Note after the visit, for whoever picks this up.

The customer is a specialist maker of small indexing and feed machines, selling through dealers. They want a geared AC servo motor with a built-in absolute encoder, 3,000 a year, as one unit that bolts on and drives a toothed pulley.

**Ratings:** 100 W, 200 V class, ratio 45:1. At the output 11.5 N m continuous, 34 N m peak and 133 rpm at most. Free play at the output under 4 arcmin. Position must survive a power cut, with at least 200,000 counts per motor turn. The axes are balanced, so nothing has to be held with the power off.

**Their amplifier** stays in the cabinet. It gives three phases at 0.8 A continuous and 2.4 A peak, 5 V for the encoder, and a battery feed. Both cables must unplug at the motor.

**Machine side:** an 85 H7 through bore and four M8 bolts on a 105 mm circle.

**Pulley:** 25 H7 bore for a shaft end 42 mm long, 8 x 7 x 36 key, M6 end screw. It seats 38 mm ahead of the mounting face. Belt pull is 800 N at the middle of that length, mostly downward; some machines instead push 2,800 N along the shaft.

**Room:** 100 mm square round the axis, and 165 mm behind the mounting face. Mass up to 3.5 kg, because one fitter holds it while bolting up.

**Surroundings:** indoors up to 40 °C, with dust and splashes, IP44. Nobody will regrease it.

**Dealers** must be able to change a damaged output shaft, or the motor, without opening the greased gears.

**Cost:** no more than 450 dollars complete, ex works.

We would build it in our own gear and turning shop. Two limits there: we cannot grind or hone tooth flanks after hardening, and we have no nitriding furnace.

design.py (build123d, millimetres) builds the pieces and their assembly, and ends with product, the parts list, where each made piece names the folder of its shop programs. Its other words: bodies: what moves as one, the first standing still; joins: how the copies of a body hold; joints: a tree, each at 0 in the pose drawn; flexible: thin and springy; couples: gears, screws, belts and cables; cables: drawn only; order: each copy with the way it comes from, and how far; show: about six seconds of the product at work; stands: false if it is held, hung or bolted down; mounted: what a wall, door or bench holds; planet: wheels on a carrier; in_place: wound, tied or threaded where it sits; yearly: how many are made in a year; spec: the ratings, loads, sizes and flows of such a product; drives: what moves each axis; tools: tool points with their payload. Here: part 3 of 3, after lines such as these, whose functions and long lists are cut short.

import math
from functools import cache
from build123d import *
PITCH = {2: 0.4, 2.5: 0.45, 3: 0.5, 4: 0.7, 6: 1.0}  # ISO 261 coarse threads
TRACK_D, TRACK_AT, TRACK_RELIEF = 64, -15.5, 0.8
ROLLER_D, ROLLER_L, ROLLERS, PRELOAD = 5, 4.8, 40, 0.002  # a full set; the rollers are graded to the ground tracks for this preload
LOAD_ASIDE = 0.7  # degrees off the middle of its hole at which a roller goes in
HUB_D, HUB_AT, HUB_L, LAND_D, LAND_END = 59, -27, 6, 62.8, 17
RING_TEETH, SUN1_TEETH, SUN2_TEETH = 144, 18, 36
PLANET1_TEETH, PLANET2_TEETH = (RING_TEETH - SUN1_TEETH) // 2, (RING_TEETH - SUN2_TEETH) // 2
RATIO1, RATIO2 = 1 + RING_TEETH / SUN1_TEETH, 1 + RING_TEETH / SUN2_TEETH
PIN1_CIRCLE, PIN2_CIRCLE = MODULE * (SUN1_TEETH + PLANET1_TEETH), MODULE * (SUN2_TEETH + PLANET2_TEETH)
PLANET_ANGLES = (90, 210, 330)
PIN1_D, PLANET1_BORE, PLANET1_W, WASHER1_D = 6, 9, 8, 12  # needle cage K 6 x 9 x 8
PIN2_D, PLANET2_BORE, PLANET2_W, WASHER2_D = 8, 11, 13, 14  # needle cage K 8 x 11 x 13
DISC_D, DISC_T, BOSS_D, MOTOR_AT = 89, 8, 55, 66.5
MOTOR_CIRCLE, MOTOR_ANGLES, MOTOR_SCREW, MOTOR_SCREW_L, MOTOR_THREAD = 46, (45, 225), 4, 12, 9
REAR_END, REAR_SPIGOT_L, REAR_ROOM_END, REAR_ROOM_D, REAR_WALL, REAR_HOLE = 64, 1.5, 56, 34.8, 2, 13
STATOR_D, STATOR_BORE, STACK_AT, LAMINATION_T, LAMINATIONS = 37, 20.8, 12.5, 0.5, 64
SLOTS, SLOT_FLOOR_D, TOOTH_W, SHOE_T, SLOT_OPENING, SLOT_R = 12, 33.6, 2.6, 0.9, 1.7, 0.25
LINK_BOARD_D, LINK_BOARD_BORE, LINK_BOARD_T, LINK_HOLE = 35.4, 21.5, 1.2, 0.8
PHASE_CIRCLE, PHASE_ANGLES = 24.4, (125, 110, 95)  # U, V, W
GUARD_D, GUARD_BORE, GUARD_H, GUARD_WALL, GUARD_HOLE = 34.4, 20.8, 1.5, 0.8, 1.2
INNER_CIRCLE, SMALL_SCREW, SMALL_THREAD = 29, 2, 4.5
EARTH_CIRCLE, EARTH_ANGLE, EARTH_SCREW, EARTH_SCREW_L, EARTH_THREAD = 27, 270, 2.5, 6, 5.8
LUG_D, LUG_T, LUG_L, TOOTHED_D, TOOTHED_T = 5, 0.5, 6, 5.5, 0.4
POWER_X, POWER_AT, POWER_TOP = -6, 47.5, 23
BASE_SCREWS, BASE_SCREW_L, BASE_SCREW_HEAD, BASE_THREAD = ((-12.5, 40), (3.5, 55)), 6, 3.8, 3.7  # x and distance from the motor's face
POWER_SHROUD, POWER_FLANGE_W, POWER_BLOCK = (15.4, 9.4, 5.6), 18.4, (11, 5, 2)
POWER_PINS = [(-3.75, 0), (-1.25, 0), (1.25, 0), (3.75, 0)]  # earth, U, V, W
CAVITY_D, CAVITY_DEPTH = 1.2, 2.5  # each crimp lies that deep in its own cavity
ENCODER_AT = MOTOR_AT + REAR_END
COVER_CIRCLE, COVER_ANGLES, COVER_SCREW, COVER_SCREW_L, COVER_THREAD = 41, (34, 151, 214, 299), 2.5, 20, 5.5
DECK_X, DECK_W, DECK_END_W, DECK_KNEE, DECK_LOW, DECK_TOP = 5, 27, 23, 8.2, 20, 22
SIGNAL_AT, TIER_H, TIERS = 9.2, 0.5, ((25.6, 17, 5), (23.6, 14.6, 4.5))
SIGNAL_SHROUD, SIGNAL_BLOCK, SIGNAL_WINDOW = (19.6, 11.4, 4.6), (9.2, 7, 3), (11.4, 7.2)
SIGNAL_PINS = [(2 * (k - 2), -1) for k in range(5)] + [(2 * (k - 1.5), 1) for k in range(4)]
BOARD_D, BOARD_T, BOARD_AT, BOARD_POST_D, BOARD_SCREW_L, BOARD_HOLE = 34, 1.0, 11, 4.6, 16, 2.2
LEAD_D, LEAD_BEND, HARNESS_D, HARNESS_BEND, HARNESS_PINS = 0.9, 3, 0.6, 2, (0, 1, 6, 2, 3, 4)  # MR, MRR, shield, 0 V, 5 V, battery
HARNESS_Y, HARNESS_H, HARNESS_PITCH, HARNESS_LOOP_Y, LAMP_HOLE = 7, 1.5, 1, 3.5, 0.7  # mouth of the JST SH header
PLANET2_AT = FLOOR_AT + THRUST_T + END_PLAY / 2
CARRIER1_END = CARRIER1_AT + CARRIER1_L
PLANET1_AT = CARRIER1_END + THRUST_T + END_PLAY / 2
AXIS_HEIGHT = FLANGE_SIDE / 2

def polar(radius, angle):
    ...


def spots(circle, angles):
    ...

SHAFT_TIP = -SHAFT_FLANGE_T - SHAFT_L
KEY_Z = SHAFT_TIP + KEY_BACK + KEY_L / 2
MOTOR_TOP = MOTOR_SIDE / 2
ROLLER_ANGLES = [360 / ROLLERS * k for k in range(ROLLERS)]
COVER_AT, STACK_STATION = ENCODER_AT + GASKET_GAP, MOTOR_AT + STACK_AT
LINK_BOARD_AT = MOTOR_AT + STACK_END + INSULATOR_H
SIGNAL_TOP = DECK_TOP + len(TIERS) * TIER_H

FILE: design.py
# ================================================================ product
REAR, FRONT, UP, DOWN, LEFT, RIGHT = [0, -1, 0], [0, 1, 0], [0, 0, 1], [0, 0, -1], [-1, 0, 0], [1, 0, 0]


def point(station, x=0.0, y=0.0):
    return [x, -station, AXIS_HEIGHT + y]


def copies(name, last, first=1):
    return [f"{name}-{k}" for k in range(first, last + 1)]


def put(names, way=REAR, travel=40):
    return {"put": [names] if isinstance(names, str) else names, "from": way, "travel": travel}


def made(name, material, finish, **more):
    return {name: {"folder": name.lower().replace(" ", "_"), "material": material, "finish": finish, **more}}


def male(size, length, start=0.0):
    return [{"male": True, "d": size, "pitch": PITCH[size], "from": [0, 0, start], "to": [0, 0, -length]}]


def load_roller(k):
    """Through the loading hole at the side, close to the wall that it will leave by, then round the track to its place."""
    step = put(f"Roller-{k + 1}", RIGHT, 20)
    turn = (180 - ROLLER_ANGLES[k]) % 360 - 180
    return {**step, "turn": {"at": point(TRACK_AT), "axis": REAR, "angle": turn - math.copysign(LOAD_ASIDE, turn)}} if k else step


def wire(d, finish, *through):
    return {"d": d, "finish": finish, "through": [["frame", point(*place), way] for place, way in through]}


def into_receptacle(contact):
    """The last stretch of a lead: forward through the notch, into its contact's cavity."""
    x = POWER_X + POWER_PINS[contact][0]
    return ((LEAD_RUN - LEAD_BEND, x, CONTACT_Y), FRONT), ((MOTOR_AT + POWER_AT + POWER_BLOCK[1] / 2 - CAVITY_DEPTH, x, CONTACT_Y), FRONT)


def phase_lead(k, finish):
    """From its eyelet on the connection board, through the guard, and round to its contact."""
    pad, contact = Vector(*polar(PHASE_CIRCLE / 2, PHASE_ANGLES[k])), Vector(POWER_X + POWER_PINS[k + 1][0], CONTACT_Y)
    rise = (contact - pad).normalized()
    start = [((station, pad.X, pad.Y), REAR) for station in (LINK_BOARD_AT + LINK_BOARD_T, LEAD_RUN - LEAD_BEND)]
    bends = [((LEAD_RUN, p.X, p.Y), [rise.X, 0, rise.Y]) for p in (pad + rise * LEAD_BEND, contact - rise * LEAD_BEND)]
    return wire(LEAD_D, finish, *start, *bends, *into_receptacle(k + 1))


def earth_lead():
    """Laid half way round the bearing: 44 long, so that its lug is screwed in while the bracket lies open beside the motor."""
    x, y = polar(EARTH_CIRCLE / 2, EARTH_ANGLE)
    round_hub = [((LEAD_RUN, *polar(INNER_CIRCLE / 2, angle)), [math.sin(math.radians(angle)), 0, -math.cos(math.radians(angle))]) for angle in (220, 180, 150)]
    return wire(LEAD_D, "green plastic", ((MOTOR_AT + REAR_ROOM_END - LUG_T - LEAD_D / 2, x - LUG_L + 2, y), LEFT), *round_hub,
                ((LEAD_RUN, POWER_X + POWER_PINS[0][0], CONTACT_Y - LEAD_BEND), UP), *into_receptacle(0))


def harness_wire(k, finish):
    """From its contact, over the header and back into the plug: the loop lets the cover come off far enough to unplug it."""
    across, along = SIGNAL_PINS[HARNESS_PINS[k]]
    x, y, lane = DECK_X + across, SIGNAL_TOP - SIGNAL_BLOCK[2] - 1, DECK_X + (k - 2.5) * HARNESS_PITCH
    low = ENCODER_AT + BOARD_AT + BOARD_T + HARNESS_H
    middle, high = low + HARNESS_BEND, low + 2 * HARNESS_BEND
    return wire(HARNESS_D, finish, ((COVER_AT + SIGNAL_AT - along, x, y), REAR), ((low, x, y - 1.6), [0, -0.6, -0.9]), ((high, x, y - 9), DOWN), ((high, lane, HARNESS_LOOP_Y), DOWN),
                ((middle, lane, HARNESS_LOOP_Y - HARNESS_BEND), FRONT), ((low, lane, HARNESS_LOOP_Y), UP), ((low, lane, HARNESS_Y), UP))


GEAR_STEEL, BLACK = "case-hardening steel 16MnCr5", "#232326 plastic"
BLACK_SCREW = {"finish": "blackened steel"}
LEAD_RUN, CONTACT_Y = LINK_BOARD_AT + LINK_BOARD_T + GUARD_H + LEAD_BEND - 0.3, MOTOR_TOP - POWER_BLOCK[2] / 2
RATED_TORQUE, PEAK_TORQUE, TOP_RPM, EFFICIENCY = 0.32, 0.95, 6000, 0.8

product = {
    "name": "Geared AC servo motor, 100 W, 45:1",
    "yearly": 3000,
    "pieces": {
        **made("Flange housing", "aluminium A380", "#8f8a82 aluminium"),
        **made("Outer race", "bearing steel 100Cr6", "steel"),
        **made("Loading plug", "bearing steel 100Cr6", "steel"),
        **made("Output carrier", GEAR_STEEL, "steel"),
        **made("Carrier plate", "steel C45", "steel"),

        **made("Output shaft", "steel C45", "steel"),
        **made("Ring gear", "alloy steel 42CrMo4", "steel"),
        **made("Second planet", GEAR_STEEL, "steel"),
        **made("Second sun", GEAR_STEEL, "steel"),
        **made("First carrier", "alloy steel 42CrMo4", "steel"),
        **made("First pin", "bearing steel 100Cr6", "steel"),
        **made("First planet", GEAR_STEEL, "steel"),
        **made("First sun", GEAR_STEEL, "steel"),
        **made("Coupling", "alloy steel 42CrMo4", "steel"),
        **made("Adapter", "aluminium 6061-T6", "aluminium"),
        **made("Front bracket", "aluminium A380", "aluminium"),
        **made("Motor frame", "aluminium 6063-T6", "#232326 paint"),
        **made("Rear bracket", "aluminium A380", "#232326 paint"),
        **made("Lamination", "electrical steel M400-50A", "steel"),
        **made("End insulator", "PBT-GF30 V0", "white plastic"),
        **made("Connection board", "FR4", "green plastic"),
        **made("Joint guard", "PBT-GF30 V0", "white plastic"),
        **made("Rotor shaft", "steel C45", "steel"),
        **made("Power base", "PBT-GF30 V0", BLACK),
        **made("Power cap", "TPE", "#0c0c0e glossy plastic"),
        **made("Encoder base", "PBT-GF30", BLACK),
        **made("Disc hub", "aluminium 6061-T6", "aluminium"),
        **made("Encoder board", "FR4", "green plastic"),
        **made("Cover gasket", "rubber NBR", "black rubber"),
        **made("Encoder cover", "PBT-GF30 V0", BLACK),
        **made("Signal cap", "TPE", "#0c0c0e glossy plastic"),
        **made("Warning label", "PET", "#d4d4d6 plastic"),
        **made("Rating plate", "PET", "#d4d4d6 plastic"),
        "Roller": {"bought": "cylindrical bearing roller 5 x 4.8, hardened and ground, in grades of 0.002", "material": "bearing steel 100Cr6", "finish": "steel", "grams": 0.73},
        "Plug pin": {"bought": "ISO2338 3x12"},
        "Sun pin": {"bought": "spring pin ISO 8752 2 x 12", "material": "spring steel", "finish": "blackened steel", "grams": 0.2},
        "Lip seal": {"bought": "rotary shaft seal 59 x 68 x 4, NBR", "material": "rubber NBR", "finish": "black rubber", "grams": 6},
        "O-ring": {"bought": "ORING 70x1", "material": "rubber NBR"},
        "Race dowel": {"bought": "ISO2338 3x8"},
        "Ring dowel": {"bought": "ISO2338 3x12"},
        "Shaft dowel": {"bought": "ISO2338 4x10"},
        "Race screw": {"bought": "ISO4762 M3x20", **BLACK_SCREW},
        "Shaft screw": {"bought": "ISO4762 M6x12", **BLACK_SCREW},
        "Plate screw": {"bought": "ISO10642 M4x12", **BLACK_SCREW},
        "Clamp screw": {"bought": "ISO4762 M4x12", **BLACK_SCREW},
        "Adapter screw": {"bought": "ISO4762 M4x20", **BLACK_SCREW},
        "Motor screw": {"bought": "ISO4762 M4x12", **BLACK_SCREW},
        "Tie screw": {"bought": "ISO4762 M3x55", **BLACK_SCREW},
        "Set screw": {"bought": "ISO4026 M2x3", **BLACK_SCREW},
        "Earth screw": {"bought": "ISO7045 M2.5x6"},
        "Board screw": {"bought": "ISO7045 M2x16"},
        "Base screw": {"bought": "countersunk cross-recess screw ISO 7046 M2 x 6", "material": "steel", "grams": 0.2, "threads": male(SMALL_SCREW, BASE_SCREW_L, -1), **BLACK_SCREW},
        "Cover screw": {"bought": "cross-recess pan head screw JIS B 1111 M2.5 x 20", "material": "steel", "finish": "zinc steel", "grams": 0.9, "threads": male(COVER_SCREW, COVER_SCREW_L)},
        "Cover washer": {"bought": "ISO7089 M2.5", "finish": "zinc steel"},
        "Spring washer": {"bought": "spring lock washer JIS B 1251 2.5, captive on its screw", "material": "spring steel", "finish": "zinc steel", "grams": 0.06},
        "Output key": {"bought": "parallel key DIN 6885 A 8 x 7 x 36", "material": "steel C45", "finish": "steel", "grams": 15},
        "Sun key": {"bought": "parallel key DIN 6885 A 4 x 4 x 8", "material": "steel C45", "finish": "steel", "grams": 0.9},
        "Second pin": {"bought": "hardened and ground dowel pin ISO 8734 8 x 26", "material": "bearing steel 100Cr6", "finish": "steel", "grams": 10},
        "Second needle cage": {"bought": "needle roller bearing cage K 8 x 11 x 13, needles in grades of 0.002", "material": "bearing steel 100Cr6", "finish": "steel", "grams": 3},
        "First needle cage": {"bought": "needle roller bearing cage K 6 x 9 x 8, needles in grades of 0.002", "material": "bearing steel 100Cr6", "finish": "steel", "grams": 1.4},
        "Second thrust washer": {"bought": "hardened thrust washer DIN 988 8 x 14 x 0.5", "material": "spring steel", "finish": "steel", "grams": 0.4},
        "First thrust washer": {"bought": "hardened thrust washer DIN 988 6 x 12 x 0.5", "material": "spring steel", "finish": "steel", "grams": 0.3},
        "Input bearing inner ring": {"bought": "BEARING 6902"},
        "Input bearing outer ring": {"bought": "BEARING 6902"},
        "Motor bearing inner ring": {"bought": "BEARING 698"},
        "Motor bearing outer ring": {"bought": "BEARING 698"},
        "Shaft circlip": {"bought": "circlip DIN 471 15 x 1", "material": "spring steel", "finish": "blackened steel", "grams": 0.7, "flexible": True},
        "Bore circlip": {"bought": "circlip DIN 472 28 x 1.2", "material": "spring steel", "finish": "blackened steel", "grams": 1.8, "flexible": True},
        "Wave washer": {"bought": "wave spring washer 15.5 x 18.5 x 0.2 for a 698 bearing, free height 1.6", "material": "spring steel", "finish": "blackened steel", "grams": 0.13, "flexible": True},
        "Access plug": {"bought": "rubber blanking plug for an 8 mm hole", "material": "rubber NBR", "finish": "black rubber", "grams": 0.3},
        "Slot liner": {"bought": "formed slot liner, aramid paper 0.2, class B", "material": "paper", "finish": "#e8e0c4 plastic", "grams": 0.13},
        "Slot wedge": {"bought": "formed T slot wedge with phase separator, aramid paper 0.3, class B", "material": "paper", "finish": "#e8e0c4 plastic", "grams": 0.08},
        "Coil": {"bought": "enamelled copper wire 0.25, class B, wound in place as a stator coil of 87 turns, 2.57 ohm", "material": "copper", "finish": "copper", "grams": 3.3},
        "Rotor magnet": {"bought": "rotor ring magnet NdFeB N42SH 20 x 15 x 32, 10 poles", "material": "neodymium", "finish": "nickel", "grams": 33},
        "Turn magnet": {"bought": "disc magnet NdFeB N35SH 6 x 2, magnetised across its diameter", "material": "neodymium", "finish": "nickel", "grams": 0.42},
        "Toothed washer": {"bought": "toothed lock washer DIN 6797 A 2.7", "material": "spring steel", "finish": "zinc steel", "grams": 0.05},
        "Earth lug": {"bought": "ring terminal M2.5, tinned, for the earth lead", "material": "copper", "finish": "tin", "grams": 0.1},
        "Code disc": {"bought": "glass code disc 23.5 x 9 x 1, chrome pattern, 18 bit absolute", "material": "glass", "finish": "clear", "grams": 0.9},
        "Encoder lamp": {"bought": "infrared LED 850 nm 20 mA with collimating lens", "material": "PC", "finish": "clear", "grams": 0.15},
        "Power receptacle": {"bought": "keyed and latching 4-pole power connector receptacle with flange and crimp contacts, 250 V 3 A", "material": "PBT-GF30 V0", "finish": BLACK, "grams": 1.7},
        "Signal receptacle": {"bought": "keyed and latching 9-pole encoder connector receptacle, snap-in, 30 V 1 A", "material": "PA6 V0", "finish": BLACK, "grams": 1.8},
    },
    "bodies": {
        "frame": ["Flange housing-1"],
        "output": ["Output carrier-1", "Output shaft-1", "Shaft dowel-1", "Output key-1", "Carrier plate-1", *copies("Shaft screw", 6), *copies("Plate screw", 3),
                   *copies("Second pin", 3), *copies("Second thrust washer", 6), *copies("Second needle cage", 3)],
        "first carrier": ["First carrier-1", "Second sun-1", "Sun key-1", *copies("First pin", 3), *copies("First thrust washer", 6), *copies("First needle cage", 3)],
        "rotor": ["Rotor shaft-1", "Rotor magnet-1", *copies("Motor bearing inner ring", 2), "Disc hub-1", "Set screw-1", "Code disc-1", "Turn magnet-1",
                  "Coupling-1", *copies("Clamp screw", 2), "First sun-1", "Sun pin-1", "Input bearing inner ring-1", "Shaft circlip-1"],
        **{f"second planet {k}": [f"Second planet-{k}"] for k in (1, 2, 3)},
        **{f"first planet {k}": [f"First planet-{k}"] for k in (1, 2, 3)},
    },
    "joins": [
        ["Plug pin-1", "Outer race-1", "press"], ["Plug pin-1", "Loading plug-1", "press"], ["Lip seal-1", "Outer race-1", "press"],
        ["Race dowel-1", "Flange housing-1", "press"], ["Ring dowel-1", "Flange housing-1", "press"], ["Shaft dowel-1", "Output carrier-1", "press"],
        ["Output key-1", "Output shaft-1", "press"], ["Sun key-1", "Second sun-1", "press"], ["Second sun-1", "First carrier-1", "press"],
        *[[pin, "Output carrier-1", "press"] for pin in copies("Second pin", 3)],
        *[[pin, "First carrier-1", "press"] for pin in copies("First pin", 3)],
        ["First sun-1", "Coupling-1", "press"], ["Sun pin-1", "Coupling-1", "press"], ["Coupling-1", "Rotor shaft-1", "clamp"],
        ["Input bearing inner ring-1", "Coupling-1", "press"], ["Input bearing outer ring-1", "Adapter-1", "press"], ["Access plug-1", "Adapter-1", "press"],
        *[[ring, "Rotor shaft-1", "press"] for ring in copies("Motor bearing inner ring", 2)],
        # The rotor magnet's adhesive is elastic and cures at 130 C, before magnetising, so that the warm core never presses on the ring
        ["Rotor magnet-1", "Rotor shaft-1", "glue"], ["Code disc-1", "Disc hub-1", "glue"], ["Turn magnet-1", "Disc hub-1", "glue"],
        *[[f"Lamination-{k}", f"Lamination-{k + 1}", "press"] for k in range(1, LAMINATIONS)],
        *[[name, "Motor frame-1", "press"] for name in copies("Lamination", LAMINATIONS)],
        # Winding tension and the impregnating varnish hold liners, insulators, coils, wedges, board and guard on the stack
        ["End insulator-1", "Lamination-1", "glue"], ["End insulator-2", f"Lamination-{LAMINATIONS}", "glue"],
        *[[name, "End insulator-2", "glue"] for name in copies("Slot liner", SLOTS) + copies("Coil", SLOTS) + ["Connection board-1"]],
        *[[f"Slot wedge-{k + 1}", f"Slot liner-{k + 1}", "glue"] for k in range(SLOTS)], ["Joint guard-1", "Connection board-1", "glue"],
        *[[name, "Connection board-1", "solder"] for name in copies("Coil", SLOTS)],
        # The signal connector is bedded in a bead of liquid gasket, and its latches hold it
        ["Signal receptacle-1", "Encoder cover-1", "glue"], ["Signal receptacle-1", "Encoder cover-1", "snap"],
        ["Power cap-1", "Power receptacle-1", "press"], ["Signal cap-1", "Signal receptacle-1", "press"],
        ["Encoder lamp-1", "Encoder base-1", "glue"], ["Encoder lamp-1", "Encoder board-1", "solder"],
        ["Warning label-1", "Encoder cover-1", "glue"], ["Rating plate-1", "Motor frame-1", "glue"],
        # Liquid gasket, which parts under a hand's pull
        ["Power base-1", "Motor frame-1", "glue"], ["Power base-1", "Rear bracket-1", "glue"], ["Power receptacle-1", "Power base-1", "glue"],
        ["Front bracket-1", "Adapter-1", "glue"], ["Front bracket-1", "Motor frame-1", "glue"], ["Rear bracket-1", "Motor frame-1", "glue"],
        # Medium thread locker on the earth screw, and on every screw that turns with its shaft; a key still undoes it
        *[[screw, "Output carrier-1", "glue"] for screw in copies("Shaft screw", 6) + copies("Plate screw", 3)],
        *[[screw, "Coupling-1", "glue"] for screw in copies("Clamp screw", 2)], ["Set screw-1", "Disc hub-1", "glue"], ["Earth screw-1", "Rear bracket-1", "glue"],
    ],
    "joints": [
        *[{"name": body, "type": "hinge", "on": "frame", "moves": body, "at": point(station), "axis": FRONT}
          for body, station in (("output", TRACK_AT), ("first carrier", CARRIER1_END), ("rotor", MOTOR_AT))],
        *[{"name": f"second planet {k}", "type": "hinge", "on": "output", "moves": f"second planet {k}", "at": point(PLANET2_AT + PLANET2_W / 2, *spot), "axis": FRONT}
          for k, spot in enumerate(spots(PIN2_CIRCLE, PLANET_ANGLES), 1)],
        *[{"name": f"first planet {k}", "type": "hinge", "on": "first carrier", "moves": f"first planet {k}", "at": point(PLANET1_AT + PLANET1_W / 2, *spot), "axis": FRONT}
          for k, spot in enumerate(spots(PIN1_CIRCLE, PLANET_ANGLES), 1)],
    ],
    "couples": [
        *[{"follows": f"second planet {k}", "drive": "output", "ratio": -RING_TEETH / PLANET2_TEETH, "between": [f"Second planet-{k}", "Ring gear-1"], "planet": True} for k in (1, 2, 3)],
        {"follows": "first carrier", "drive": "output", "ratio": RATIO2, "between": ["Second sun-1", "Second planet-1"], "planet": True},
        *[{"follows": f"first planet {k}", "drive": "first carrier", "ratio": -RING_TEETH / PLANET1_TEETH, "between": [f"First planet-{k}", "Ring gear-1"], "planet": True} for k in (1, 2, 3)],
        {"follows": "rotor", "drive": "first carrier", "ratio": RATIO1, "between": ["First sun-1", "First planet-1"], "planet": True},
    ],
    "drives": [{"joint": "output", "by": ["Coil-1", "Rotor magnet-1"], "rated": round(RATED_TORQUE * RATIO1 * RATIO2 * EFFICIENCY, 1),
                "peak": round(PEAK_TORQUE * RATIO1 * RATIO2 * EFFICIENCY), "speed": TOP_RPM * 6 / (RATIO1 * RATIO2), "brake": False}],
    "tools": [{"on": "Output shaft-1", "at": point(HUB_AT + KEY_Z), "payload_kg": 80}],
    # Motor rail: the amplifier in the cabinet gives three phases of 200 V, 0.8 A rated and 2.4 A peak. They come in at the power receptacle (3 A),
    #   and three leads of 0.2 mm2 take them to the connection board and its twelve coils; a fourth earths the rear bracket.
    # Encoder rail: the amplifier gives 5 V, 0.15 A, at the signal receptacle; the harness takes it to the encoder board, which drives the lamp,
    #   reads its 18-bit opto sensor and the turn sensor, and answers on the RS-485 pair MR, MRR.
    # Backup rail: the amplifier's cell gives 3.6 V, 0.1 mA, over the same harness to the turn counter.
    # There is no brake, fan, fuse or stop button on the motor: the amplifier holds the fuse and the overload trip that guards the winding,
    #   and its stop input cuts the phases and shorts them.
    "cables": [
        *[phase_lead(k, f"{colour} plastic") for k, colour in enumerate(("red", "white", "black"))], earth_lead(),
        *[harness_wire(k, f"{colour} plastic") for k, colour in enumerate(("blue", "white", "grey", "black", "red", "orange"))],
    ],
    # Gears, needles and rollers are greased for life before the adapter closes the case; the wound stator is varnished.
    # The die stacks the laminations. The stator is wired on the bench: its leads are soldered in, threaded through the guard and clicked into
    # the power receptacle, which then slides into the frame's notch as the stator goes into the heated frame. The code disc is centred under a
    # microscope on the turning shaft before its adhesive is cured. The harness is plugged in as the cover goes on; the cover's washers come captive
    # on their screws; and the clamp screws stay slack until the motor is bolted on, and are then tightened in turn through the key hole
    "order": [
        {"group": "output stage", "steps": [
            {"put": ["Output carrier-1"]}, put("Outer race-1", FRONT),
            *[load_roller(k) for k in sorted(range(ROLLERS), key=lambda k: -min(k, ROLLERS - k))],
            put("Loading plug-1", RIGHT, 15), put("Plug pin-1", FRONT, 25), put("Lip seal-1", FRONT, 15),
            put(copies("Second pin", 3)), put(copies("Second thrust washer", 3)), put(copies("Second needle cage", 3)), put(copies("Second planet", 3)),
            put(copies("Second thrust washer", 6, 4)), put("Carrier plate-1"), put(copies("Plate screw", 3))]},
        {"group": "first carrier", "steps": [{"put": ["Second sun-1"]}, put("Sun key-1", RIGHT, 10), put("First carrier-1")]},
        # The three pins stand on their heads in a nest; each ring is dropped over them in plain view, and the carrier is pressed on last.
        {"group": "first stage", "steps": [
            {"put": copies("First pin", 3)}, put(copies("First thrust washer", 6, 4), FRONT), put(copies("First needle cage", 3), FRONT), put(copies("First planet", 3), FRONT),
            put(copies("First thrust washer", 3), FRONT), put("@first carrier", FRONT)]},
        {"group": "input shaft", "steps": [
            {"put": ["Coupling-1"]}, put("First sun-1", FRONT), put("Sun pin-1", UP, 25), put("Clamp screw-1", LEFT, 25), put("Clamp screw-2", RIGHT, 25)]},
        {"group": "adapter", "steps": [
            {"put": ["Adapter-1"]}, put(["Input bearing inner ring-1", "Input bearing outer ring-1"]), put("Bore circlip-1"), put("@input shaft", REAR, 60), put("Shaft circlip-1", FRONT)]},
        {"group": "stator", "steps": [
            {"put": ["Lamination-1"]}, *[put(name, REAR, 5) for name in copies("Lamination", LAMINATIONS, 2)],
            put(copies("Slot liner", SLOTS)), put("End insulator-1", FRONT), put("End insulator-2"),
            *[{"put": [name], "in_place": "wound"} for name in copies("Coil", SLOTS)], put(copies("Slot wedge", SLOTS), REAR, 42), put("Connection board-1"), put("Joint guard-1")]},
        {"group": "rotor", "steps": [
            {"put": ["Rotor shaft-1"]}, put("Rotor magnet-1", FRONT, 72),
            put(["Motor bearing inner ring-1", "Motor bearing outer ring-1"], FRONT), put(["Motor bearing inner ring-2", "Motor bearing outer ring-2"])]},
        {"group": "rear bracket", "steps": [{"put": ["Rear bracket-1"]}, put("Earth lug-1", FRONT), put("Toothed washer-1", FRONT), put("Earth screw-1", FRONT)]},
        {"group": "cover", "steps": [{"put": ["Encoder cover-1"]}, put("Signal receptacle-1", UP, 10)]},
        {"group": "motor", "steps": [
            {"put": ["Motor frame-1"]}, put("@stator", REAR, 50), put("Power receptacle-1", REAR, 15), put("Front bracket-1", FRONT), put("Wave washer-1", REAR, 60), put("@rotor", REAR, 90),
            put("@rear bracket"), put(copies("Tie screw", 2), FRONT, 60), put("Power base-1", UP, 15), put(copies("Base screw", 2), UP, 20),
            put("Encoder base-1"), put("Encoder lamp-1"), put("Disc hub-1"), put("Set screw-1", UP, 25), put("Turn magnet-1"), put("Code disc-1"), put("Encoder board-1"),
            put(copies("Board screw", 2)), put("Cover gasket-1"), put("@cover"), put(copies("Cover washer", 4)), put(copies("Spring washer", 4)), put(copies("Cover screw", 4))]},
        {"put": ["Flange housing-1"]},
        put("Race dowel-1", FRONT), put("O-ring-1", FRONT), put("@output stage", FRONT, 60), put(copies("Race screw", 8), FRONT),
        put("Ring dowel-1"), put("O-ring-2"), put("Ring gear-1"), put("@first stage", REAR, 50), put("O-ring-3"), put("@adapter"), put(copies("Adapter screw", 8)),
        put("@motor"), *[{"put": [f"Motor screw-{k}"], "path": [[0, -MOTOR_SCREW_L - 0.5, 0], [way * 20, 0, way * 20]]} for k, way in ((1, 1), (2, -1))],
        put("Access plug-1", LEFT, 15),
        put("Shaft dowel-1", FRONT), put("Output shaft-1", FRONT), put(copies("Shaft screw", 6), FRONT, 70), put("Output key-1", UP, 10),
        put(["Power cap-1", "Signal cap-1"], UP, 15), put("Warning label-1", REAR, 10), put("Rating plate-1", LEFT, 10),
    ],
    "show": [{"move": {"output": 360}, "seconds": 2.5}, {"move": {"output": 180}, "seconds": 1.2}, {"move": {"output": 270}, "seconds": 0.8}, {"move": {"output": 0}, "seconds": 1.5}],
    "stands": False,
    "mounted": ["Flange housing-1"],
    "spec": {"grams": 3000, "size": [90, 231, 90], "volts": 200, "watts": 100, "ip": 44, "mates": [["Flange housing-1", "PCD 105"]],
             "loads": [{"on": "Output shaft-1", "newtons": 800, "way": DOWN, "at": point(HUB_AT + KEY_Z)}, {"on": "Output shaft-1", "newtons": 2800, "way": REAR, "at": point(HUB_AT + SHAFT_TIP)},
                       {"joint": "output", "newton_metres": 34}]},
}
